Hello,

We sell home furniture online and need a flat-pack TV stand: a low cabinet on legs, with open space for players and two cupboards with doors. We expect to sell about 10,000 a year at a low price, so cost matters at every step.

The largest set is 1,450 mm wide and weighs 30 kg. It stands on one central foot or on two feet near its ends. It must not overhang the stand, and the top may sag 3 mm at most. The space for the stand is 1,650 mm wide and 520 mm deep, and the top may be 560 mm high.

It has to hold two players, each 430 mm wide, 350 mm deep, 120 mm high and 8 kg, and another 8 kg in each cupboard. Leads with plugs up to 45 mm wide and 20 mm thick must get from either player to the wall. The doors should open at least 90 degrees. A robot cleaner 100 mm high must pass underneath.

It will live in dry rooms, on floors that can dip 3 mm in the middle. People drag furniture, so allow for a 200 N push on any one foot. It must not tip with both doors open, and there must be a way to keep it standing when a 25 kg child hangs on an open door. Wall studs are 406 mm apart.

Everything goes in one carton of at most 1,700 x 600 x 250 mm and 50 kg. Buyers put it together with ordinary hand tools. We want a mid-century look: rounded ends, pale wood tone, grey doors.

The maker is a panel-furniture shop. It has no edge-banding or laminating line, and its largest rounding cutter has a 12 mm radius.

Regards

The designer's answer:

## What the living room asks

The television can put 30 kg (294 N) on one spot in the middle of the top, or half of that near each end. With 16 kg of players, 16 kg in the cupboards and about 41 kg of stand, the floor carries 103 kg. If the four corner legs take it all, each carries 253 N. The harder cases are a 200 N push on one foot and a child on an open door.

## Holding up the set

The uprights set the span of the top. I put the players in the middle, one above the other, between two dividers 560 mm apart, with a cupboard at each side. With MDF at 3,000 MPa and the bay taken as simply supported, a 22 mm top sags 294 × 575³ / (48 × 3,000 × 388,000) = 1.0 mm. Eurocode 5 has MDF creep to 3.25 times that, 3.3 mm, but the top runs on over the dividers: 1.0 × (1 − 2.25 × 575 / (3 × 575 + 2 × 453)) = 0.5 mm, or 1.7 mm with creep. By the same sum an 18 mm board would creep to 3.0 mm, with nothing to spare.

| Choice | Option | Result |
|---|---|---|
| Players | Side by side, 900 mm bay | Top sags 4.0 mm; cupboards shrink to 266 mm. Rejected |
| | Stacked, 560 mm bay | 1.0 mm. Chosen |
| Base | Plinth to the floor | Blocks the cleaner. Rejected |
| | Four legs only | Bottom and aprons sag about 6 mm. Rejected |
| | Four legs and two under the dividers | Direct path to the floor. Chosen |
| Case joints | Glued at the factory | A 350 mm high case misses the 250 mm carton. Rejected |
| | Screws through the top | Heads show. Rejected |
| | Cam connectors and dowels | Nothing shows on top. Chosen |
| Board | Chipboard | Lighter, but its rounded and sawn edges need banding. Rejected |
| | MDF | Edges can be coated directly, and the rooms are dry. Chosen |

The 6 mm comes from two 225 N loads, each 306 mm in from a cross rail, on a combined second moment of 589,000 mm⁴.

## Rounded ends over hidden joints

The ends of top and bottom have a 12 mm radius, which leaves a 10 mm square edge to meet the end panels. The shop's largest rounding cutter makes it in one pass. A 20 mm radius is 8 mm beyond that cutter and takes several passes, too dear for 10,000 stands a year, so I accept that the ends look squarer. The door corners have the same 12 mm.

The fixings sit under that round. I place their row 7.5 mm from the end panel's inner face and use cam bolts with 8 mm threads and dowels that enter 8 mm. At least 7.5 mm of board then covers the holes. The cams face the cupboards, out of sight from the open bay.

Below the dividers the underside is flat and hidden, so four plain screws replace six cams. The end panels keep cams there, because the round leaves no flat seat for a screw head.

## Getting plugs past the shelf

The shelf stops 25 mm short of the back, and a 55 mm hole sits at the centre of the back. Leads from above and below the shelf reach it at all three shelf heights. Seats under the shelf drop over four pins, so it cannot slide out with a player. At 16 mm thick it sags 0.7 mm under 8 kg.

## Doors without handles

Each door covers the case edges and opens on two sprung concealed hinges. A recess 14 mm deep at its inner edge replaces a handle; its wall leans back 30 degrees for the fingertips. Nothing stands proud of the face.

## Splayed legs on a dragged stand

Flat tapered legs give the look. Front and rear legs are glued to a beech cross rail 60 mm wide, making a trestle that bolts up into the bottom. The foot's centre lies only 7 mm outside the rail's edge, so standing weight hardly turns the joint.

A push does. Fore and aft, the lower dowels take 200 × 157 × 28 / (2 × (28² + 10²)) = 497 N each, or 1.3 MPa on the glue. Sideways, with only the nearest two bolts working, the far one takes 200 × 157 × 46 / (14² + 46²) = 625 N. I estimate that an insert holds 1.4 kN in MDF.

The two middle legs have screw glides that extend 4 mm to meet a dip. Each hangs on two screws in its end grain, and a sideways push pulls each screw with 200 × 155 / (2 × 14) = 1,107 N. That is the weakest joint in the base.

## What each piece is made of, and how

| Piece | Material | Process | What it asks of the shape |
|---|---|---|---|
| Top, bottom | MDF, 22 mm | Sawn, routed, bored | Groove ends round, as the cutter leaves them |
| End panel | MDF, 18 mm | Sawn, routed, edges bored in a jig | Symmetric about mid-height: one piece for both ends |
| Dividers | MDF, 15 mm | Sawn, edges bored in a jig | Left and right hand |
| Shelf | MDF, 16 mm | Sawn, seats routed | Round-ended seats |
| Back | MDF, 3 mm | Sawn, holes routed | Play in its grooves |
| Door | MDF, 18 mm | Routed from both faces, sprayed grey | Rounded edges to hold paint |
| Apron | MDF, 22 x 38 mm | Sawn strip, bored | Square ends |
| Cross rail | Beech, 60 x 38 mm | Sawn strip, bored | Same height as the apron |
| Corner legs | Beech, 25 mm | Routed, bored | Flat outline, upright grain |
| Middle leg | Beech, 28 x 45 mm | Moulded strip, cut and bored | One section |

All but the doors get a pale ash-toned sealing varnish.

## Bought hardware

Cam connectors, dowels, hinges, shelf pins, M6 inserts and bolts, glides, mounting plates, screws, bumpers, felt pads and two anti-tip straps are all standard. The straps sit 813 mm apart, two stud spacings.

A printed PVC label, 100 x 60 mm, warns of tipping. The factory sticks it on the left divider, inside the cupboard and near the front. Doors and end panels fit either way up, so there it could end upside down.

## From carton to wall

1. Lay the top face down; fit bolts, dowels, ends and dividers, and turn the cams.
2. Slide in the back, add the bottom, lock its cams and drive the divider screws. Screw the back to the dividers.
3. Join the aprons to the two factory-glued trestles, bolt and screw this base on, then add the middle legs, pads and straps.
4. Turn the stand upright; fit the pins, pass the leads through the back, then fit shelf and doors.
5. Set the glides and screw the straps to the wall.

## Verdict on each target

- **Set does not overhang:** met; the top is 1,499 mm wide, the set 1,450 mm.
- **Sag up to 3 mm:** met by calculation; 0.5 mm at first loading and 1.7 mm with creep, as the top runs on over the dividers.
- **Room size:** met; 1,499 x 459 x 508 mm, straps included, in a space of 1,650 x 520 x 560 mm.
- **Players:** met at the middle shelf setting only; 560 mm wide, shelf 397 mm deep, with 138 mm above it and 151 mm below. Moved 32 mm up or down, the shelf leaves 106 or 119 mm on one side, too low for a 120 mm player.
- **Cupboard load:** met; the bottom sags under 0.2 mm with 8 kg.
- **Plugs:** met only with the shelf lifted out; a 45 x 20 mm plug, 49 mm corner to corner, then passes the 55 mm hole. At its middle setting the shelf stands 25 mm in front of the hole, too close for most plugs to turn, so the leads go through before the shelf is laid in.
- **Doors:** met; 100 degrees, where 90 are asked.
- **Cleaner:** met; 114 mm under the lowest bolt heads for its 100 mm, and 547 mm between the middle legs.
- **Floor dip:** met; 4 mm of glide travel for a 3 mm dip.
- **200 N push:** to be tested; the glue stress in the corner legs is low, but insert pull-out and the middle legs' screws are unproven. Before release, an insert must hold 625 N and each of those screws 1,107 N; if the screws fail, the leg must be thicker than 28 mm.
- **Both doors open:** met by calculation; the centre of mass then lies about 45 mm in front of mid-depth, and the front feet 201 mm.
- **Child on a door:** (245 N × 0.49 m − 402 N × 0.17 m) / 0.5 m = 103 N on the straps, at worst all on one. Each hinge sees about 550 N; hinges and straps to be tested. The straps protect a child only if the buyer fits them, so a lasting label in the left cupboard warns of tipping and says to fix them to the wall.
- **Carton:** met; top, bottom and back lie 47 mm high, and the trestles on their sides, next to the smaller boards, add 113 mm with their apron dowels: 160 mm in all, of the 250 mm allowed.
- **Mass:** met; 41 kg leaves 9 kg for packing.
- **Hand tools:** met; screwdriver and hex key.
- **Wall studs:** met; the straps span two spacings.
- **Look:** met; rounded ends, ash-toned varnish, grey doors.
- **Low cost:** not costed; parts and labour for 10,000 a year still have to be priced.

Weak spots, the last three still open:

- MDF makes the stand heavy; top and bottom alone weigh 21.6 kg.
- At 1.4 kN an insert strips at about 0.2 × 6 mm × 1,400 N = 1.7 Nm, so the instructions must say hand-tight; a hex key easily gives more, so a stronger insert has to be found.
- The back sits in plain grooves with play, so the case's squareness under a push needs a test; if it racks, the back needs more screws into the dividers.
- The dividers are handed and can be mixed up; the instructions must say that the one with the warning label goes on the left.

design.py (build123d, millimetres) builds the pieces and their assembly, and ends with product, the parts list, where each made piece names the folder of its shop programs.

FILE: design.py
"""Flat-pack TV stand: a three-bay case with two doors, on a base with splayed legs."""
from collections import namedtuple
from math import copysign, radians, tan

from build123d import *


WIDTH, DEPTH, HEIGHT = 1499, 457, 508
CASE_H, CORNER_R, BAY_W = 350, 12, 560
DECK_T, SHELF_T, SHELF_PLAY = 22, 16, 1.5
SHELF_GAP = 25  # behind the shelf: leads reach the cable hole from both bays at every setting; plugs go through before the shelf is laid in
SIDE_T, DIVIDER_T = 18, 15
BACK_T, BACK_INSET, BACK_LAP = 3, 10, 5.5
GROOVE_W, GROOVE_DEPTH = 4, 6
CABLE_D = 55
PALE_WOOD, GREY = "ash", "#686c72 paint"

# Doors
DOOR_W, DOOR_H, EDGE_R = 469, 348, 2
DOOR_T, DOOR_GAP = 18, 2
PULL_W, PULL_H, PULL_R = 20, 242, 15
PULL_DEPTH, PULL_LIP, PULL_SLOPE = 14, 3, 30  # the wall leans back under the lip, for the fingertips
BUMPER_D, BUMPER_Z = 8, 140

BASE_D, APRON_L, APRON_H = 427, 1100, 38
APRON_T, RAIL_W = 22, 60  # the cross rails are as high as the aprons
LEG_T, LEG_TOP, LEG_FOOT, LEG_KNEE = 25, 76, 34, 67
LEG_OUTER_LEAN, LEG_INNER_LEAN = 8, 24
SUPPORT_W, SUPPORT_D, SUPPORT_R = 28, 45, 10
RAIL_OFFSET = 44  # from the apron's end to the middle of the cross rail
PAD_D, PAD_T = 18, 1

# Case joints: 15 mm cam connectors at 34 mm, and 6 x 30 dowels
# They stand near the cupboard's face and have short ends, so that over 7 mm of board covers them under the rounds
CAM_D, CAM_DEPTH, CAM_AXIS, CAM_EDGE, CAM_BORE, CAM_ROW = 15, 12, 7.5, 34, 8, (-128, 0, 128)
CAM_THREAD_D, CAM_THREAD_L, CAM_PILOT, CAM_HEAD_D, CAM_HEAD_SEAT = 6, 8, 5, 6.5, 2
CASE_DOWEL_D, DOWEL_L, DOWEL_IN_DECK, DOWEL_ROW = 6, 30, 8, (-160, 160)
HOLE_SPARE = 1  # depth under a dowel, insert or screw

# Plain shelf pins, kept between the floors of their 32 mm system holes and the ends of the shelf's seats
PIN_D, PIN_L, PIN_EDGE, PIN_PITCH, SYSTEM_PITCH = 5, 20, 37, 320, 32
SEAT_W, SEAT_L, SEAT_DEPTH = 6, 12, 4

# Base joints: two legs are dowelled to each cross rail at the factory, and the rail is bolted up into M6 inserts
DOWEL_D, DOWEL_DROPS = 8, (10, 28)  # measured down from the top
BOLT_D, BOLT_L, BOLT_BORE, BOLT_PITCH, WASHER_D, WASHER_T = 6, 55, 7, 256, 22, 2
INSERT_D, INSERT_L, INSERT_PILOT = 10, 15, 8.5

# Support legs: two screws keep each square on its plate, and an M6 glide levels it
PLATE_W, PLATE_H, PLATE_PITCH, SUPPORT_PITCH = 80, 3, 64, 20
GLIDE_D, GLIDE_T, GLIDE_STEM, GLIDE_OUT = 22, 3, 15, 2

# Anti-tip straps on the top's rear edge; their free ends go to wall studs 2 x 16 in apart
STRAP_W, STRAP_L, STRAP_T, STRAP_PITCH = 18, 200, 2, 813

# Tip-over warning on the left divider's cupboard face, measured forward and up from the middle
LABEL_W, LABEL_H, LABEL_T, LABEL_AT = 100, 60, 0.3, (140, 60)

# Screws: diameter, length, pilot hole, clearance hole
Screw = namedtuple("Screw", "d length pilot clear")
FITTING_SCREW, LONG_SCREW, APRON_SCREW = (Screw(4, length, 2.8, 4.5) for length in (16, 30, 55))
DIVIDER_SCREW, BACK_SCREW = Screw(5, 50, 3.5, 5.5), Screw(3.5, 19, 2.5, 4)
APRON_SCREWS, DIVIDER_SCREWS, BACK_SCREWS = (-450, 0, 450), CAM_ROW[::2], (-64, 64)

# Concealed hinge with a 35 mm cup, 48/6 screw pattern and a 37/32 plate
# Its x runs inward from the case's outer face, its y backward from the case's front.
HINGE_Z, CUP_D, CUP_DEPTH, CUP_X, PLATE_T = 100, 35, 11.5, 21.5, 2
CUP_BORE, CUP_BORE_DEPTH = 35.2, 12  # with room for the paint
CUP_SCREW_X, CUP_SCREW_PITCH, ARM_SCREW_Y = CUP_X + 6, 48, 37
OUTER_LINK = (32, 13), (23.5, 1), (9.5, -3.5)  # pin in the arm, crown, pin in the cup
INNER_LINK = (33, -9), (24, -10.7), (15, -7.5)
LINK_W, LINK_T, LINK_EYE, LINK_PIN = 10, 2, 4.6, 2.5
ARM_W, FORK_W, SADDLE_H, CUP_SLOT, LINK_BARREL = 14, 10.4, 8, 15, 14.6
DOOR_OPEN, LINK_SWING = 100, 33
HINGE_TURN = DOOR_OPEN + LINK_SWING  # of the cup against the outer link, until that meets the cup's rim

CASE_D = DEPTH - DOOR_T - DOOR_GAP
BASE_Z, MID_Z = HEIGHT - CASE_H, HEIGHT - CASE_H / 2
INNER_W, INNER_H = WIDTH - 2 * SIDE_T, CASE_H - 2 * DECK_T
BACK_W, BACK_H = INNER_W + 2 * BACK_LAP, INNER_H + 2 * BACK_LAP
BACK_Y, GROOVE_L = CASE_D / 2 - BACK_INSET - BACK_T / 2, BACK_W + GROOVE_W + 1
INNER_D = CASE_D - BACK_INSET - BACK_T
INNER_Y = (INNER_D - CASE_D) / 2
END_X, DIVIDER_X = INNER_W / 2 + CAM_AXIS, (BAY_W + DIVIDER_T) / 2  # rows of fixings
SHELF_W, SHELF_D = BAY_W - 2 * SHELF_PLAY, INNER_D - SHELF_PLAY - SHELF_GAP
SHELF_Y, PIN_Y = (SHELF_D - CASE_D) / 2 + SHELF_PLAY, (PIN_PITCH - CASE_D) / 2 + PIN_EDGE
PULL_UNDERCUT = (PULL_DEPTH - PULL_LIP) * tan(radians(PULL_SLOPE))
RAIL_L, RAIL_X = BASE_D - 2 * LEG_T, APRON_L / 2 + RAIL_OFFSET
LEG_H, SUPPORT_H = BASE_Z - PAD_T, BASE_Z - PLATE_H - GLIDE_OUT - GLIDE_T
LEG_TOE = LEG_TOP + LEG_H * tan(radians(LEG_OUTER_LEAN))

X, Y, Z = Vector(1, 0, 0), Vector(0, 1, 0), Vector(0, 0, 1)
BOTH = (-1, 1)
HANGING, STANDING = (Align.CENTER, Align.CENTER, Align.MAX), (Align.CENTER, Align.CENTER, Align.MIN)

# Drilling plans. Each board lies flat
Holes = namedtuple("Holes", "name d depth at along sink", defaults=(-Z, 0))


def pair(pitch, middle=0):
    return middle - pitch / 2, middle + pitch / 2


def pilots(name, screw, grip, at, along=-Z):
    return Holes(f"{name} pilots", screw.pilot, screw.length - grip + HOLE_SPARE, at, along)


def dowel_holes(d, length, at, along=-Z):
    return Holes("dowel holes", d, length + HOLE_SPARE, at, along)


def insert_holes(at):
    return Holes("insert holes", INSERT_PILOT, INSERT_L + HOLE_SPARE, at, Z)


def deck_rows(rows, row, z=0):
    return [(side * x, INNER_Y + y, z) for x in rows for side in BOTH for y in row]


def edge_row(edge, row, middle):
    return [(middle + x, edge * INNER_H / 2, -CAM_AXIS) for x in row]


def edge_dowels(middle):
    return [dowel_holes(CASE_DOWEL_D, DOWEL_L - DOWEL_IN_DECK, edge_row(edge, DOWEL_ROW, middle), -edge * Y) for edge in BOTH]


def cam_holes(edges, middle):
    pockets = [(middle + x, edge * (INNER_H / 2 - CAM_EDGE), 0) for edge in edges for x in CAM_ROW]
    return [Holes("cam pockets", CAM_D, CAM_DEPTH, pockets),
            *[Holes("cam bolt bores", CAM_BORE, CAM_EDGE, edge_row(edge, CAM_ROW, middle), -edge * Y) for edge in edges]]


def end_dowels(length, across):
    return [dowel_holes(DOWEL_D, DOWEL_L / 2, [(end * length / 2, y, -drop) for y in across for drop in DOWEL_DROPS], -end * X) for end in BOTH]


def leg_holes(hand):
    """Holes toward the apron, then holes toward the cross rail."""
    return [dowel_holes(DOWEL_D, DOWEL_L / 2, [(0, -drop, APRON_T / 2 - LEG_T) for drop in DOWEL_DROPS], hand * X),
            dowel_holes(DOWEL_D, DOWEL_L / 2, [(hand * x, -drop, -LEG_T) for x in pair(SYSTEM_PITCH, RAIL_OFFSET) for drop in DOWEL_DROPS], Z)]


DECK_DOWELS = dowel_holes(CASE_DOWEL_D, DOWEL_IN_DECK, deck_rows([END_X, DIVIDER_X], DOWEL_ROW))
TOP_BOLTS = Holes("cam bolt pilots", CAM_PILOT, CAM_THREAD_L + HOLE_SPARE, deck_rows([END_X, DIVIDER_X], CAM_ROW))
BOTTOM_BOLTS = TOP_BOLTS._replace(at=deck_rows([END_X], CAM_ROW))
STRAP_FIXING = pilots("strap screw", LONG_SCREW, STRAP_T, [(x, CASE_D / 2, -DECK_T / 2) for x in pair(STRAP_PITCH)], -Y)
DIVIDER_FIXING = Holes("divider screw holes", DIVIDER_SCREW.clear, DECK_T, deck_rows([DIVIDER_X], DIVIDER_SCREWS, -DECK_T), Z, 2 * DIVIDER_SCREW.d)
APRON_FIXING = pilots("apron screw", APRON_SCREW, APRON_H, [(x, y, -DECK_T) for y in pair(RAIL_L + APRON_T) for x in APRON_SCREWS], Z)
RAIL_FIXING = insert_holes([(x, y, -DECK_T) for s in BOTH for x in pair(SYSTEM_PITCH, s * RAIL_X) for y in pair(BOLT_PITCH)])
PLATE_FIXING = pilots("plate screw", FITTING_SCREW, PLATE_H, deck_rows(pair(PLATE_PITCH, DIVIDER_X), pair(PLATE_PITCH), -DECK_T), Z)
ARM_FIXING = pilots("hinge screw", FITTING_SCREW, PLATE_T, [(ARM_SCREW_Y - CASE_D / 2, y, 0) for s in BOTH for y in pair(SYSTEM_PITCH, s * HINGE_Z)])
CUP_FIXING = pilots("hinge screw", FITTING_SCREW, PLATE_T, [(CUP_SCREW_X, y, -DOOR_T) for s in BOTH for y in pair(CUP_SCREW_PITCH, s * HINGE_Z)], Z)
BACK_FIXING = Holes("screw holes", BACK_SCREW.clear, BACK_T, [(s * DIVIDER_X, y, 0) for s in BOTH for y in BACK_SCREWS])
SUPPORT_FIXING = pilots("support screw", LONG_SCREW, PLATE_H, [(0, y, 0) for y in pair(SUPPORT_PITCH)])
GLIDE_FIXING = insert_holes([(0, 0, -SUPPORT_H)])

TOP_HOLES = [DECK_DOWELS, TOP_BOLTS, STRAP_FIXING]
BOTTOM_HOLES = [DECK_DOWELS, BOTTOM_BOLTS, DIVIDER_FIXING, APRON_FIXING, PLATE_FIXING, RAIL_FIXING]
END_HOLES = [*cam_holes(BOTH, INNER_Y), ARM_FIXING, *edge_dowels(INNER_Y)]
BACK_HOLES = [BACK_FIXING, Holes("cable hole", CABLE_D, BACK_T, [(0, 0, 0)])]
DOOR_HOLES = [Holes("hinge cups", CUP_BORE, CUP_BORE_DEPTH, [(CUP_X, s * HINGE_Z, -DOOR_T) for s in BOTH], Z), CUP_FIXING]
APRON_HOLES = [Holes("screw holes", APRON_SCREW.clear, APRON_H, [(x, 0, -APRON_H) for x in APRON_SCREWS], Z, 2 * APRON_SCREW.d),
               *end_dowels(APRON_L, [0])]
RAIL_HOLES = [Holes("bolt holes", BOLT_BORE, APRON_H, [(x, y, 0) for x in pair(BOLT_PITCH) for y in pair(SYSTEM_PITCH)]),
              *end_dowels(RAIL_L, pair(SYSTEM_PITCH))]
SUPPORT_HOLES = [SUPPORT_FIXING, GLIDE_FIXING]


def divider_holes(hand):
    pins = [(hand * y, i * SYSTEM_PITCH, -DIVIDER_T) for y in pair(PIN_PITCH, PIN_Y - INNER_Y) for i in (-1, 0, 1)]
    rear = [(hand * INNER_D / 2, y, -DIVIDER_T / 2) for y in BACK_SCREWS]
    return [*cam_holes([1], 0), *edge_dowels(0), Holes("shelf pin holes", PIN_D, PIN_L / 2, pins, Z),
            pilots("divider screw", DIVIDER_SCREW, DECK_T, edge_row(-1, DIVIDER_SCREWS, 0), Y),
            pilots("back screw", BACK_SCREW, BACK_T, rear, -hand * X)]


def mouths(*plan):
    """A place at the mouth of each hole, with z pointing out of the board."""
    return [Plane(at, z_dir=-holes.along).location for holes in plan for at in holes.at]


def bore(plan):
    for holes in plan:
        with Locations(mouths(holes)):
            if holes.sink:
                CounterSinkHole(holes.d / 2, holes.sink / 2, holes.depth, counter_sink_angle=90)
            else:
                Hole(holes.d / 2, holes.depth)


def make_deck(holes):
    """Top or bottom: rounded ends, and a stopped groove for the back."""
    with BuildPart() as deck:
        with BuildSketch(Plane.XZ) as section:
            Rectangle(WIDTH, DECK_T, align=(Align.CENTER, Align.MAX))
            fillet(section.vertices().group_by(Axis.Y)[0], CORNER_R)
        extrude(amount=CASE_D / 2, both=True)
        with BuildSketch(), Locations((0, BACK_Y)):
            SlotOverall(GROOVE_L, GROOVE_W)
        extrude(amount=-GROOVE_DEPTH, mode=Mode.SUBTRACT)
        bore(holes)
    return deck.part


def make_top():
    return make_deck(TOP_HOLES)


def make_bottom():
    return make_deck(BOTTOM_HOLES)


def make_end_panel():
    with BuildPart() as end:
        Box(CASE_D, INNER_H, SIDE_T, align=HANGING)
        with Locations((BACK_Y, 0)):
            Box(GROOVE_W, INNER_H, GROOVE_DEPTH, align=HANGING, mode=Mode.SUBTRACT)
        bore(END_HOLES)
    return end.part


def make_divider(hand):
    """The cams face the cupboard, the shelf pins the open bay."""
    with BuildPart() as divider:
        Box(INNER_D, INNER_H, DIVIDER_T, align=HANGING)
        bore(divider_holes(hand))
    return divider.part


def make_back():
    with BuildPart() as back:
        Box(BACK_W, BACK_H, BACK_T, align=HANGING)
        bore(BACK_HOLES)
    return back.part


def make_shelf():
    """Underside up. Four seats drop over the pins and keep it from sliding out."""
    with BuildPart() as shelf:
        Box(SHELF_W, SHELF_D, SHELF_T, align=HANGING)
        with BuildSketch(), Locations((0, PIN_Y - SHELF_Y)), GridLocations(SHELF_W, PIN_PITCH, 2, 2):
            SlotOverall(2 * SEAT_L, SEAT_W)
        extrude(amount=-SEAT_DEPTH, mode=Mode.SUBTRACT)
    return shelf.part


def make_door():
    """Face up, with the hinged edge at x = 0."""
    with BuildPart() as door:
        with BuildSketch():
            RectangleRounded(DOOR_W, DOOR_H, CORNER_R, align=(Align.MIN, Align.CENTER))
        extrude(amount=-DOOR_T)
        with BuildSketch(), Locations((DOOR_W, 0)):
            RectangleRounded(2 * PULL_W, PULL_H, PULL_R)
        extrude(amount=-PULL_DEPTH, mode=Mode.SUBTRACT)
        fillet(door.edges().group_by(Axis.Z)[-1], EDGE_R)
        with BuildSketch(Plane.XY.offset(-PULL_DEPTH)), Locations((DOOR_W, 0)):
            RectangleRounded(2 * (PULL_W + PULL_UNDERCUT), PULL_H + 2 * PULL_UNDERCUT, PULL_R + PULL_UNDERCUT)
        extrude(amount=PULL_DEPTH, taper=PULL_SLOPE, mode=Mode.SUBTRACT)
        bore(DOOR_HOLES)
    return door.part


def leg_outline(hand):
    """From the apron's lower edge, over the top and round the foot to the knee, where an arc closes it."""
    heel = LEG_TOE - LEG_FOOT
    knee = heel - (LEG_H - LEG_KNEE) * tan(radians(LEG_INNER_LEAN))
    corners = (0, -APRON_H), (0, 0), (LEG_TOP, 0), (LEG_TOE, -LEG_H), (heel, -LEG_H), (knee, -LEG_KNEE)
    with BuildLine() as outline:
        sides = Polyline([(hand * x, y) for x, y in corners])
        TangentArc(sides @ 1, sides @ 0, tangent=sides % 1)
    return outline.wire()


def make_leg(hand):
    """Outer face up; hand 1 leans to the right, -1 to the left."""
    with BuildPart() as leg:
        extrude(Face(leg_outline(hand)), LEG_T, dir=-Z)
        fillet(leg.edges().group_by(Axis.Z)[-1], EDGE_R)
        bore(leg_holes(hand))
    return leg.part


def make_bar(length, width, holes):
    with BuildPart() as bar:
        Box(length, width, APRON_H, align=HANGING)
        bore(holes)
    return bar.part


def make_apron():
    return make_bar(APRON_L, APRON_T, APRON_HOLES)


def make_cross_rail():
    return make_bar(RAIL_L, RAIL_W, RAIL_HOLES)


def make_support_leg():
    with BuildPart() as support:
        with BuildSketch():
            RectangleRounded(SUPPORT_W, SUPPORT_D, SUPPORT_R)
        extrude(amount=-SUPPORT_H)
        bore(SUPPORT_HOLES)
    return support.part


# Bought fittings
def make_round(*steps, top=0, bore_d=0):
    """A dowel, pin, pad, washer or bolt: (diameter, length) steps downward from the top."""
    with BuildPart() as fitting:
        for d, length in steps:
            with Locations((0, 0, top)):
                Cylinder(d / 2, length, align=HANGING)
            top -= length
        if bore_d:
            Hole(bore_d / 2)
    return fitting.part


def make_screw(screw, pan=False):
    r, tip = screw.d / 2, 1.2 * screw.d - screw.length
    head = [(r, 0), (3.3, 0), (3.3, 1.7), (2.2, 2.9), (0, 2.9)] if pan else [(r, -r), (2 * r, 0), (0, 0)]
    with BuildPart() as body:
        with BuildSketch(Plane.XZ):
            Polygon((0, -screw.length), (r, tip), *head, align=None)
        revolve(axis=Axis.Z)
    return body.part


def make_leg_bolt():
    with BuildPart() as bolt:
        add(make_round((10.5, 3.3), (BOLT_D, BOLT_L), top=3.3))
        fillet(bolt.edges().sort_by(Axis.Z)[-1], 2.7)
        with BuildSketch(Plane.XY.offset(3.3)):
            RegularPolygon(2, 6, major_radius=False)
        extrude(amount=-2.1, mode=Mode.SUBTRACT)
    return bolt.part


def make_shelf_pin():
    """Its ribbed half grips the hole."""
    return make_round((PIN_D, PIN_L / 2), (PIN_D + 0.1, PIN_L / 2), top=PIN_L / 2)


def make_cam_bolt():
    head, neck_d, shank, neck_top = 3, 3.6, 25, CAM_EDGE - CAM_HEAD_SEAT
    return make_round((CAM_HEAD_D, head), (neck_d, neck_top - shank), (CAM_BORE - 0.5, shank),
                      (CAM_THREAD_D, CAM_THREAD_L), top=neck_top + head)


def make_cam_lock():
    """Locked, with the bolt coming from +x; half a turn to the left brings its opening to the bolt."""
    with BuildPart() as cam:
        add(make_round((CAM_D - 0.2, CAM_DEPTH)))
        with BuildSketch(Plane.XY.offset(-CAM_AXIS)):  # slot for the neck
            Circle(CAM_D / 2)
            with Locations((0, 6.5)):
                Rectangle(6, 4, mode=Mode.SUBTRACT)
        extrude(amount=2, both=True, mode=Mode.SUBTRACT)
        with Locations((0, 0, -CAM_DEPTH)):
            Cylinder(CAM_HEAD_D / 2, 8, align=STANDING, mode=Mode.SUBTRACT)
        with Locations((-3.8, 0, -CAM_DEPTH)):  # opening
            Box(10, CAM_HEAD_D + 0.5, 4, align=STANDING, mode=Mode.SUBTRACT)
        with PolarLocations(0, 2, angular_range=180):  # cross recess
            Box(7, 1.4, 2.5, align=HANGING, mode=Mode.SUBTRACT)
    return cam.part


def make_leg_plate():
    with BuildPart() as plate:
        with BuildSketch():
            RectangleRounded(PLATE_W, PLATE_W, 6)
        extrude(amount=PLATE_H)
        bore([fitting_holes([(x, y, 0) for x in pair(PLATE_PITCH) for y in pair(PLATE_PITCH)], Z, PLATE_H),
              fitting_holes([(0, y, PLATE_H) for y in pair(SUPPORT_PITCH)], -Z, PLATE_H)])
    return plate.part


def make_wall_strap():
    with BuildPart() as strap:
        with BuildSketch(), Locations((STRAP_L / 2, 0)):
            SlotCenterToCenter(STRAP_L, STRAP_W)
        extrude(amount=STRAP_T)
        bore([fitting_holes([(x, 0, STRAP_T) for x in (0, STRAP_L)], -Z, STRAP_T)])
    return strap.part


def make_warning_label():
    with BuildPart() as label:
        with BuildSketch():
            RectangleRounded(LABEL_W, LABEL_H, 5)
        extrude(amount=LABEL_T)
    return label.part


def fitting_holes(at, along, depth=PLATE_T):
    return Holes("screw holes", FITTING_SCREW.clear, depth, at, along, 2 * FITTING_SCREW.d)


def make_hinge_plate():
    with BuildPart() as plate:
        with BuildSketch(Plane.YZ.offset(SIDE_T)), Locations((ARM_SCREW_Y, 0)):
            SlotCenterToCenter(SYSTEM_PITCH, 18, rotation=90)
        extrude(amount=PLATE_T)
        with BuildSketch(Plane.YZ.offset(SIDE_T)), Locations((ARM_SCREW_Y + 6, 0)):  # saddle for the arm
            Rectangle(40, FORK_W)
        extrude(amount=SADDLE_H)
        bore([fitting_holes([(SIDE_T + PLATE_T, ARM_SCREW_Y, z) for z in pair(SYSTEM_PITCH)], -X)])
    return plate.part


def make_hinge_arm():
    """Clips onto the plate; its catch, closing spring and adjusting screws lie inside."""
    foot = SIDE_T + PLATE_T
    with BuildPart() as arm:
        with BuildSketch():
            Polygon((30.5, -11.5), (35.5, -11.5), (35.5, 22), (30, 66), (foot, 66), (foot, 20), (28, 12), align=None)
        extrude(amount=ARM_W / 2, both=True)
        with Locations((30, 2)):  # fork for the links
            Box(20, 30, FORK_W, mode=Mode.SUBTRACT)
        with Locations((SIDE_T, ARM_SCREW_Y)):  # channel over the saddle
            Box(2 * SADDLE_H, 70, FORK_W, mode=Mode.SUBTRACT)
        with Locations(OUTER_LINK[0], INNER_LINK[0]):
            Cylinder(LINK_PIN / 2, ARM_W)
    return arm.part

def make_hinge_cup():
    door_back = Plane.XZ.offset(DOOR_GAP)
    with BuildPart() as cup:
        with BuildSketch(door_back), Locations((CUP_X, 0)):
            Circle(CUP_D / 2 - 0.1)
        extrude(amount=CUP_DEPTH - 0.2)
        with BuildSketch(door_back), Locations((CUP_SCREW_X, 0)):
            SlotCenterToCenter(CUP_SCREW_PITCH, 14, rotation=90)
        extrude(amount=-PLATE_T)
        with BuildSketch(door_back), Locations((CUP_X, 0)):
            Rectangle(30, CUP_SLOT)
        extrude(amount=CUP_DEPTH - 1, both=True, mode=Mode.SUBTRACT)
        with Locations(OUTER_LINK[2], INNER_LINK[2]):
            Cylinder(LINK_PIN / 2, ARM_W + 2)
        bore([fitting_holes([(CUP_SCREW_X, PLATE_T - DOOR_GAP, z) for z in pair(CUP_SCREW_PITCH)], -Y)])
    return cup.part


def make_hinge_link(points):
    with BuildPart() as link:
        with BuildSketch():
            SlotArc(Edge.make_three_point_arc(*points), LINK_T)
            with Locations(points[0], points[2]):
                Circle(LINK_EYE / 2)
        extrude(amount=LINK_W / 2, both=True)
        with Locations(points[2]):  # this eye fills the cup's slot, and keeps the door at its height
            Cylinder(LINK_EYE / 2, LINK_BARREL)
        with Locations(points[0], points[2]):
            Hole(LINK_PIN / 2 + 0.03)
    return link.part


if __name__ == "__main__":
    bottom_at, top_at = Pos(0, 0, BASE_Z + DECK_T), Pos(0, 0, HEIGHT - DECK_T) * Rot(0, 180, 0)
    back_at = Plane((0, BACK_Y + BACK_T / 2, MID_Z), -X, Y).location
    sides = [Pos(0, 0, MID_Z) * Rot(0, turn, 0) for turn in (0, 180)]  # left, right
    halves = [Pos(0, 0, BASE_Z) * Rot(0, 0, turn) for turn in (0, 180)]  # front, rear
    ends_at = [side * Plane.YZ.offset(-INNER_W / 2).location for side in sides]
    dividers_at = [Plane((s * (BAY_W / 2 + DIVIDER_T), INNER_Y, MID_Z), s * Y, s * X).location for s in BOTH]
    doors_at = [side * Plane((-WIDTH / 2, CASE_D / 2 - DEPTH, 0), X, -Y).location for side in sides]
    hinges_at = [side * Pos(-WIDTH / 2, -CASE_D / 2, s * HINGE_Z) for side in sides for s in BOTH]
    aprons_at = [half * Pos(0, -(RAIL_L + APRON_T) / 2) for half in halves]
    rails_at = [half * Pos(RAIL_X, 0) * Rot(0, 0, 90) for half in halves]  # right, left
    legs_at = {hand: [half * Plane((hand * APRON_L / 2, -BASE_D / 2, 0), X, -Y).location for half in halves] for hand in BOTH}
    supports_at = [Pos(s * DIVIDER_X, INNER_Y, BASE_Z - PLATE_H) for s in BOTH]
    straps_at = [top_at * Plane(at, Z, Y).location for at in STRAP_FIXING.at]
    pads_at = [at * Pos(hand * (LEG_TOE - LEG_FOOT / 2), -LEG_H, -LEG_T / 2) * Rot(-90, 0, 0) for hand in BOTH for at in legs_at[hand]]

    def placed(boards, *plan, lift=0):
        return [board * mouth * Pos(0, 0, lift) for board in boards for mouth in mouths(*plan)]

    bolts_at = placed([top_at], TOP_BOLTS) + placed([bottom_at], BOTTOM_BOLTS)
    cupboard_x = (END_X + DIVIDER_X) / 2  # every cam faces the middle of its cupboard
    facing = [X * copysign(1, copysign(cupboard_x, at.position.X) - at.position.X) for at in bolts_at]
    cams_at = [Plane((at * Pos(0, 0, CAM_EDGE)).position + face * CAM_AXIS, -Plane(at).z_dir, face).location for at, face in zip(bolts_at, facing)]
    inserts_at = placed([bottom_at], RAIL_FIXING) + placed(supports_at, GLIDE_FIXING)
    case_dowels_at = placed([top_at, bottom_at], DECK_DOWELS, lift=DOWEL_L - DOWEL_IN_DECK)
    dowels_at = [at for hand in BOTH for at in placed(legs_at[hand], *leg_holes(hand), lift=DOWEL_L / 2)]
    screws_at = (placed(doors_at, CUP_FIXING, lift=PLATE_T) + placed(ends_at, ARM_FIXING, lift=PLATE_T)
                 + placed([bottom_at], PLATE_FIXING, lift=PLATE_H))

    end_panel, door, apron, cross_rail, support_leg = make_end_panel(), make_door(), make_apron(), make_cross_rail(), make_support_leg()
    left_leg, right_leg, leg_plate, leg_bolt = make_leg(-1), make_leg(1), make_leg_plate(), make_leg_bolt()
    cam_bolt, cam_lock, shelf_pin, wall_strap = make_cam_bolt(), make_cam_lock(), make_shelf_pin(), make_wall_strap()
    hinge_plate, hinge_arm, hinge_cup = make_hinge_plate(), make_hinge_arm(), make_hinge_cup()
    outer_link, inner_link = make_hinge_link(OUTER_LINK), make_hinge_link(INNER_LINK)
    fitting_screw, apron_screw, long_screw = make_screw(FITTING_SCREW), make_screw(APRON_SCREW), make_screw(LONG_SCREW)
    divider_screw, back_screw = make_screw(DIVIDER_SCREW), make_screw(BACK_SCREW, pan=True)
    dowel, case_dowel = (make_round((d - 0.1, DOWEL_L)) for d in (DOWEL_D, CASE_DOWEL_D))
    insert, washer = make_round((INSERT_D, INSERT_L), bore_d=BOLT_D), make_round((WASHER_D, WASHER_T), top=WASHER_T, bore_d=6.6)
    glide = make_round((GLIDE_D, GLIDE_T), (BOLT_D, GLIDE_STEM), top=GLIDE_T)
    cam_cover, bumper, floor_pad = make_round((20, 0.5), top=0.5), make_round((BUMPER_D, DOOR_GAP)), make_round((PAD_D, PAD_T))

    assembly = Compound(children=[
        top_at * make_top(),  # Top-1
        bottom_at * make_bottom(),  # Bottom-1
        *[at * end_panel for at in ends_at],  # End panel
        dividers_at[0] * make_divider(-1),  # Left divider-1
        dividers_at[1] * make_divider(1),  # Right divider-1
        back_at * make_back(),  # Back-1
        Pos(0, SHELF_Y, MID_Z + PIN_D / 2 - SEAT_DEPTH) * Rot(0, 180, 0) * make_shelf(),  # Shelf-1
        *[at * door for at in doors_at],  # Door
        *[at * apron for at in aprons_at],  # Apron
        *[at * cross_rail for at in rails_at],  # Cross rail
        *[at * left_leg for at in legs_at[-1]],  # Left leg
        *[at * right_leg for at in legs_at[1]],  # Right leg
        *[at * support_leg for at in supports_at],  # Support leg
        *[at * dowel for at in dowels_at],  # Dowel
        *[at * case_dowel for at in case_dowels_at],  # Case dowel
        *[at * cam_bolt for at in bolts_at],  # Cam bolt
        *[at * cam_lock for at in cams_at],  # Cam lock
        *[at * cam_cover for at in cams_at],  # Cam cover
        *[at * divider_screw for at in placed([bottom_at], DIVIDER_FIXING)],  # Divider screw
        *[at * back_screw for at in placed([back_at], BACK_FIXING)],  # Back screw
        *[at * insert for at in inserts_at],  # Insert
        *[at * washer for at in placed([bottom_at], RAIL_FIXING, lift=APRON_H)],  # Washer
        *[at * leg_bolt for at in placed([bottom_at], RAIL_FIXING, lift=APRON_H + WASHER_T)],  # Leg bolt
        *[at * apron_screw for at in placed([bottom_at], APRON_FIXING, lift=APRON_H)],  # Apron screw
        *[at * leg_plate for at in supports_at],  # Leg plate
        *[at * long_screw for at in placed(supports_at, SUPPORT_FIXING, lift=PLATE_H)],  # Support screw
        *[at * glide for at in placed(supports_at, GLIDE_FIXING, lift=GLIDE_OUT)],  # Glide
        *[at * floor_pad for at in pads_at],  # Floor pad
        *[Plane((s * BAY_W / 2, y, MID_Z), z_dir=-s * X) * shelf_pin for s in BOTH for y in pair(PIN_PITCH, PIN_Y)],  # Shelf pin
        *[at * hinge_plate for at in hinges_at],  # Hinge plate
        *[at * hinge_arm for at in hinges_at],  # Hinge arm
        *[at * hinge_cup for at in hinges_at],  # Hinge cup
        *[at * outer_link for at in hinges_at],  # Hinge outer link
        *[at * inner_link for at in hinges_at],  # Hinge inner link
        *[at * fitting_screw for at in screws_at],  # Fitting screw
        *[at * Pos(WIDTH / 2 - DIVIDER_X, s * BUMPER_Z, -DOOR_T) * bumper for at in doors_at for s in BOTH],  # Bumper
        *[at * wall_strap for at in straps_at],  # Wall strap
        *[at * long_screw for at in placed([top_at], STRAP_FIXING, lift=STRAP_T)],  # Strap screw
        dividers_at[0] * Pos(*LABEL_AT) * make_warning_label(),  # Warning label-1
    ])

    def copies(name, first, last):
        return [f"{name}-{n}" for n in range(first, last + 1)]

    def put(names, way, travel=60):
        return {"put": names, "from": way, "travel": travel}

    def way(at):
        return Plane(at).z_dir

    def upright(at):
        left = at.position.X < 0
        if abs(at.position.X) > BAY_W:
            return "End panel-1" if left else "End panel-2"
        return "Left divider-1" if left else "Right divider-1"

    def lock_cam(n):
        at = cams_at[n - 1]
        return {**put([f"Cam lock-{n}"], way(at), 20), "turn": {"at": at.position, "axis": way(at), "angle": 180}}

    # Each leg, with the numbers of its apron and its cross rail
    corners = [("Left leg-1", 1, 2), ("Left leg-2", 2, 1), ("Right leg-1", 1, 1), ("Right leg-2", 2, 2)]
    joins, order = [["Warning label-1", "Left divider-1", "glue"]], []
    for n, at in enumerate(case_dowels_at, 1):
        joins += [[f"Case dowel-{n}", board, "glue"] for board in ("Top-1" if n <= 8 else "Bottom-1", upright(at))]
    for n, at in enumerate(bolts_at, 1):
        joins.append([f"Cam cover-{n}", upright(at), "glue"])
    for n, (leg, a, r) in enumerate(corners, 1):
        steps = [{"put": [leg]}]
        for bar, first, last in ((f"Apron-{a}", 6 * n - 5, 6 * n - 4), (f"Cross rail-{r}", 6 * n - 3, 6 * n)):
            joins += [[name, board, "glue"] for name in copies("Dowel", first, last) for board in (leg, bar)]
            steps.append(put(copies("Dowel", first, last), way(dowels_at[first - 1]), 20))
        joins.append([f"Floor pad-{n}", leg, "glue"])
        order.append({"group": f"leg {n}", "steps": steps})
    for k, front, rear in ((1, 3, 2), (2, 1, 4)):
        order += [{"group": f"trestle {k}", "steps": [{"put": [f"Cross rail-{k}"]}, put([f"@leg {front}"], -Y, 20), put([f"@leg {rear}"], Y, 20)]},
                  {"group": f"support {k}", "steps": [
                      {"put": [f"Support leg-{k}"]}, put([f"Insert-{8 + k}"], -Z, 20), put([f"Glide-{k}"], -Z, 20),
                      put([f"Leg plate-{k}"], Z, 20), put(copies("Support screw", 2 * k - 1, 2 * k), Z)]}]
    for n in range(1, 5):
        joins += [[f"Shelf pin-{n}", "Left divider-1" if n <= 2 else "Right divider-1", "press"],
                  ["Shelf-1", f"Shelf pin-{n}", "rests"], [f"Bumper-{n}", f"Door-{(n + 1) // 2}", "glue"]]

    order += [
        {"group": "base", "steps": [{"put": ["@trestle 2"]}, put(copies("Apron", 1, 2), X, 20), put(["@trestle 1"], X, 20)]},
        {"group": "bottom", "steps": [{"put": ["Bottom-1"]}, put(copies("Insert", 1, 8), -Z, 20),
                                      put(copies("Cam bolt", 13, 18) + copies("Case dowel", 9, 16), Z)]},
        {"group": "left divider", "steps": [{"put": ["Left divider-1"]}, put(["Warning label-1"], -X, 20)]},
        {"put": ["Top-1"]},
        put(copies("Cam bolt", 1, 12) + copies("Case dowel", 1, 8), -Z),
        put(["End panel-1", "End panel-2", "Right divider-1"], -Z),
        put(["@left divider"], -Z),
        *[lock_cam(n) for n in range(1, 13)],
        put(["Back-1"], -Z, BACK_H + 10),
        put(["@bottom"], -Z),
        *[lock_cam(n) for n in range(13, 19)],
        put(copies("Divider screw", 1, 4), -Z),
        put(copies("Back screw", 1, 4), Y),
        *[put([f"Cam cover-{n}" for n, face in enumerate(facing, 1) if face == s * X], s * X, 20) for s in BOTH],
        put(["@base"], -Z),
        put(copies("Washer", 1, 8), -Z, 20), put(copies("Leg bolt", 1, 8), -Z),
        put(copies("Apron screw", 1, 6), -Z),
        put(["@support 1"], -Z), put(["@support 2"], -Z),
        put(copies("Fitting screw", 17, 24) + copies("Floor pad", 1, 4), -Z),
        put(copies("Wall strap", 1, 2), Y, 20), put(copies("Strap screw", 1, 2), Y),
        put(copies("Shelf pin", 1, 2), X, 20), put(copies("Shelf pin", 3, 4), -X, 20),
        {"put": ["Shelf-1"], "path": [Z * 10, -Y * CASE_D]},
    ]

    bodies, joints, loops, stops = {"case": ["Bottom-1"]}, [], [], []
    for k, (side, inward) in enumerate((("left", X), ("right", -X))):
        name, hinges = f"{side} door", (2 * k + 1, 2 * k + 2)
        cup_screws, bumpers = copies("Fitting screw", 4 * k + 1, 4 * k + 4), copies("Bumper", *hinges)
        bodies[name] = [f"Door-{k + 1}", *copies("Hinge cup", *hinges), *cup_screws, *bumpers]
        bodies[f"{side} outer links"] = copies("Hinge outer link", *hinges)
        bodies[f"{side} inner links"] = copies("Hinge inner link", *hinges)
        n = hinges[0]

        def pin(point):
            return {"at": (hinges_at[n - 1] * Pos(point)).position, "axis": -way(hinges_at[n - 1])}

        # The range is the cup's turn on the outer link, which opens the door by DOOR_OPEN.
        joints += [
            {"name": f"{side} outer link", "type": "hinge", "on": "case", "moves": f"{side} outer links", **pin(OUTER_LINK[0])},
            {"name": f"{side} inner link", "type": "hinge", "on": "case", "moves": f"{side} inner links", **pin(INNER_LINK[0])},
            {"name": name, "type": "hinge", "on": f"{side} outer links", "moves": name, **pin(OUTER_LINK[2]),
             "range": [0, HINGE_TURN], "holds_by": [f"Hinge cup-{n}", f"Hinge outer link-{n}"]}]
        loops.append({"between": [f"{side} inner links", name], **pin(INNER_LINK[2])})
        stops += [{"joint": name, "at": 0, "between": [bumpers[0], f"{side.title()} divider-1"]},
                  {"joint": name, "at": HINGE_TURN, "between": [f"Hinge cup-{n}", f"Hinge outer link-{n}"]}]
        order += [
            {"group": name, "steps": [
                {"put": [f"Door-{k + 1}"]},
                *[put([f"Hinge {part}-{h}" for part in ("cup", "outer link", "inner link", "arm")], Y, 20) for h in hinges],
                put(cup_screws + bumpers, Y, 20)]},
            put(copies("Hinge plate", *hinges), inward, 20),
            put(copies("Fitting screw", 4 * k + 9, 4 * k + 12), inward, 20),
            put([f"@{name}"], -Y, 80)]

    def board(name, material="MDF", finish=PALE_WOOD):
        return {"folder": name.lower().replace(" ", "_"), "material": material, "finish": finish}

    def thread(d, pitch, top, bottom, male=True):
        return {"male": male, "d": d, "pitch": pitch, "from": [0, 0, top], "to": [0, 0, bottom]}

    def fitting(bought, material, finish="zinc steel", **more):
        return {"bought": bought, "material": material, "finish": finish, **more}

    connector = "cam connector 15 x 34 for board from 15 mm, cam with bolt of 8 mm thread length"
    hinge = fitting("clip-on concealed hinge, 35 mm cup, full overlay, 100 degrees, with closing spring and plate", "steel DC01", "nickel")
    product = {
        "name": "TV stand",
        "yearly": 10000,
        "pieces": {
            **{name: board(name) for name in ("Top", "Bottom", "End panel", "Left divider", "Right divider", "Back", "Shelf", "Apron")},
            **{name: board(name, "beech") for name in ("Left leg", "Right leg", "Cross rail", "Support leg")},
            "Door": board("Door", finish=GREY),
            "Dowel": fitting("fluted dowel 8 x 30", "beech", "beech"),
            "Case dowel": fitting("fluted dowel 6 x 30", "beech", "beech"),
            "Cam bolt": fitting(connector, "cold-heading steel C10C", threads=[thread(CAM_THREAD_D, -2, 0, -CAM_THREAD_L)]),
            "Cam lock": fitting(connector, "zinc"),
            "Cam cover": fitting("self-adhesive cover cap 20", "PVC", PALE_WOOD),
            "Divider screw": {"bought": "WOOD 5x50"},
            "Back screw": {"bought": "TAPPING 3.5x19"},
            "Apron screw": {"bought": "WOOD 4x55"},
            "Support screw": {"bought": "WOOD 4x30"},
            "Strap screw": {"bought": "WOOD 4x30"},
            "Fitting screw": {"bought": "WOOD 4x16"},
            "Insert": fitting("screw-in insert for wood M6 x 15", "zinc",
                              threads=[thread(INSERT_D, -3, 0, -INSERT_L), thread(BOLT_D, 1, 0, -INSERT_L, male=False)]),
            "Washer": fitting("timber washer ISO 7094, 6.6 x 22 x 2", "steel DC01"),
            "Leg bolt": {"bought": "ISO7380 M6x55"},
            "Leg plate": fitting("flat leg mounting plate 80 x 80 x 3, countersunk", "steel DC01"),
            "Glide": fitting("levelling glide M6 x 15, nylon-capped foot 22", "cold-heading steel C10C", "black plastic",
                             threads=[thread(BOLT_D, 1, 0, -GLIDE_STEM)]),
            "Wall strap": fitting("furniture anti-tip strap 18 x 200, with its wall screw and plug", "PA6", "black plastic"),
            "Warning label": fitting("self-adhesive printed label 100 x 60, warns of tipping and says to fix both straps to the wall", "PVC", "#f08a24 paint"),
            "Floor pad": fitting("self-adhesive felt pad 18 x 1", "felt", "felt"),
            "Shelf pin": fitting("plain shelf pin 5 x 20 with ribbed shank", "cold-heading steel C10C", "nickel"),
            "Bumper": fitting("self-adhesive door bumper 8 x 2", "TPU", "clear"),
            **{f"Hinge {part}": hinge for part in ("plate", "arm", "cup", "outer link", "inner link")},
        },
        "bodies": bodies, "joins": joins, "joints": joints, "loops": loops, "stops": stops, "order": order,
        "show": [{"move": {"left door": HINGE_TURN}, "seconds": 1.5}, {"move": {"right door": HINGE_TURN}, "seconds": 1.5},
                 {"move": {"left door": 0}, "seconds": 1.5}, {"move": {"right door": 0}, "seconds": 1.5}],
        "carries": [{"on": ["Top-1"], "newtons": 350}, {"on": ["Shelf-1"], "newtons": 100}, {"on": ["Bottom-1"], "newtons": 300}],
        "spec": {"size": [WIDTH, DEPTH, HEIGHT], "grams": 41000},
    }
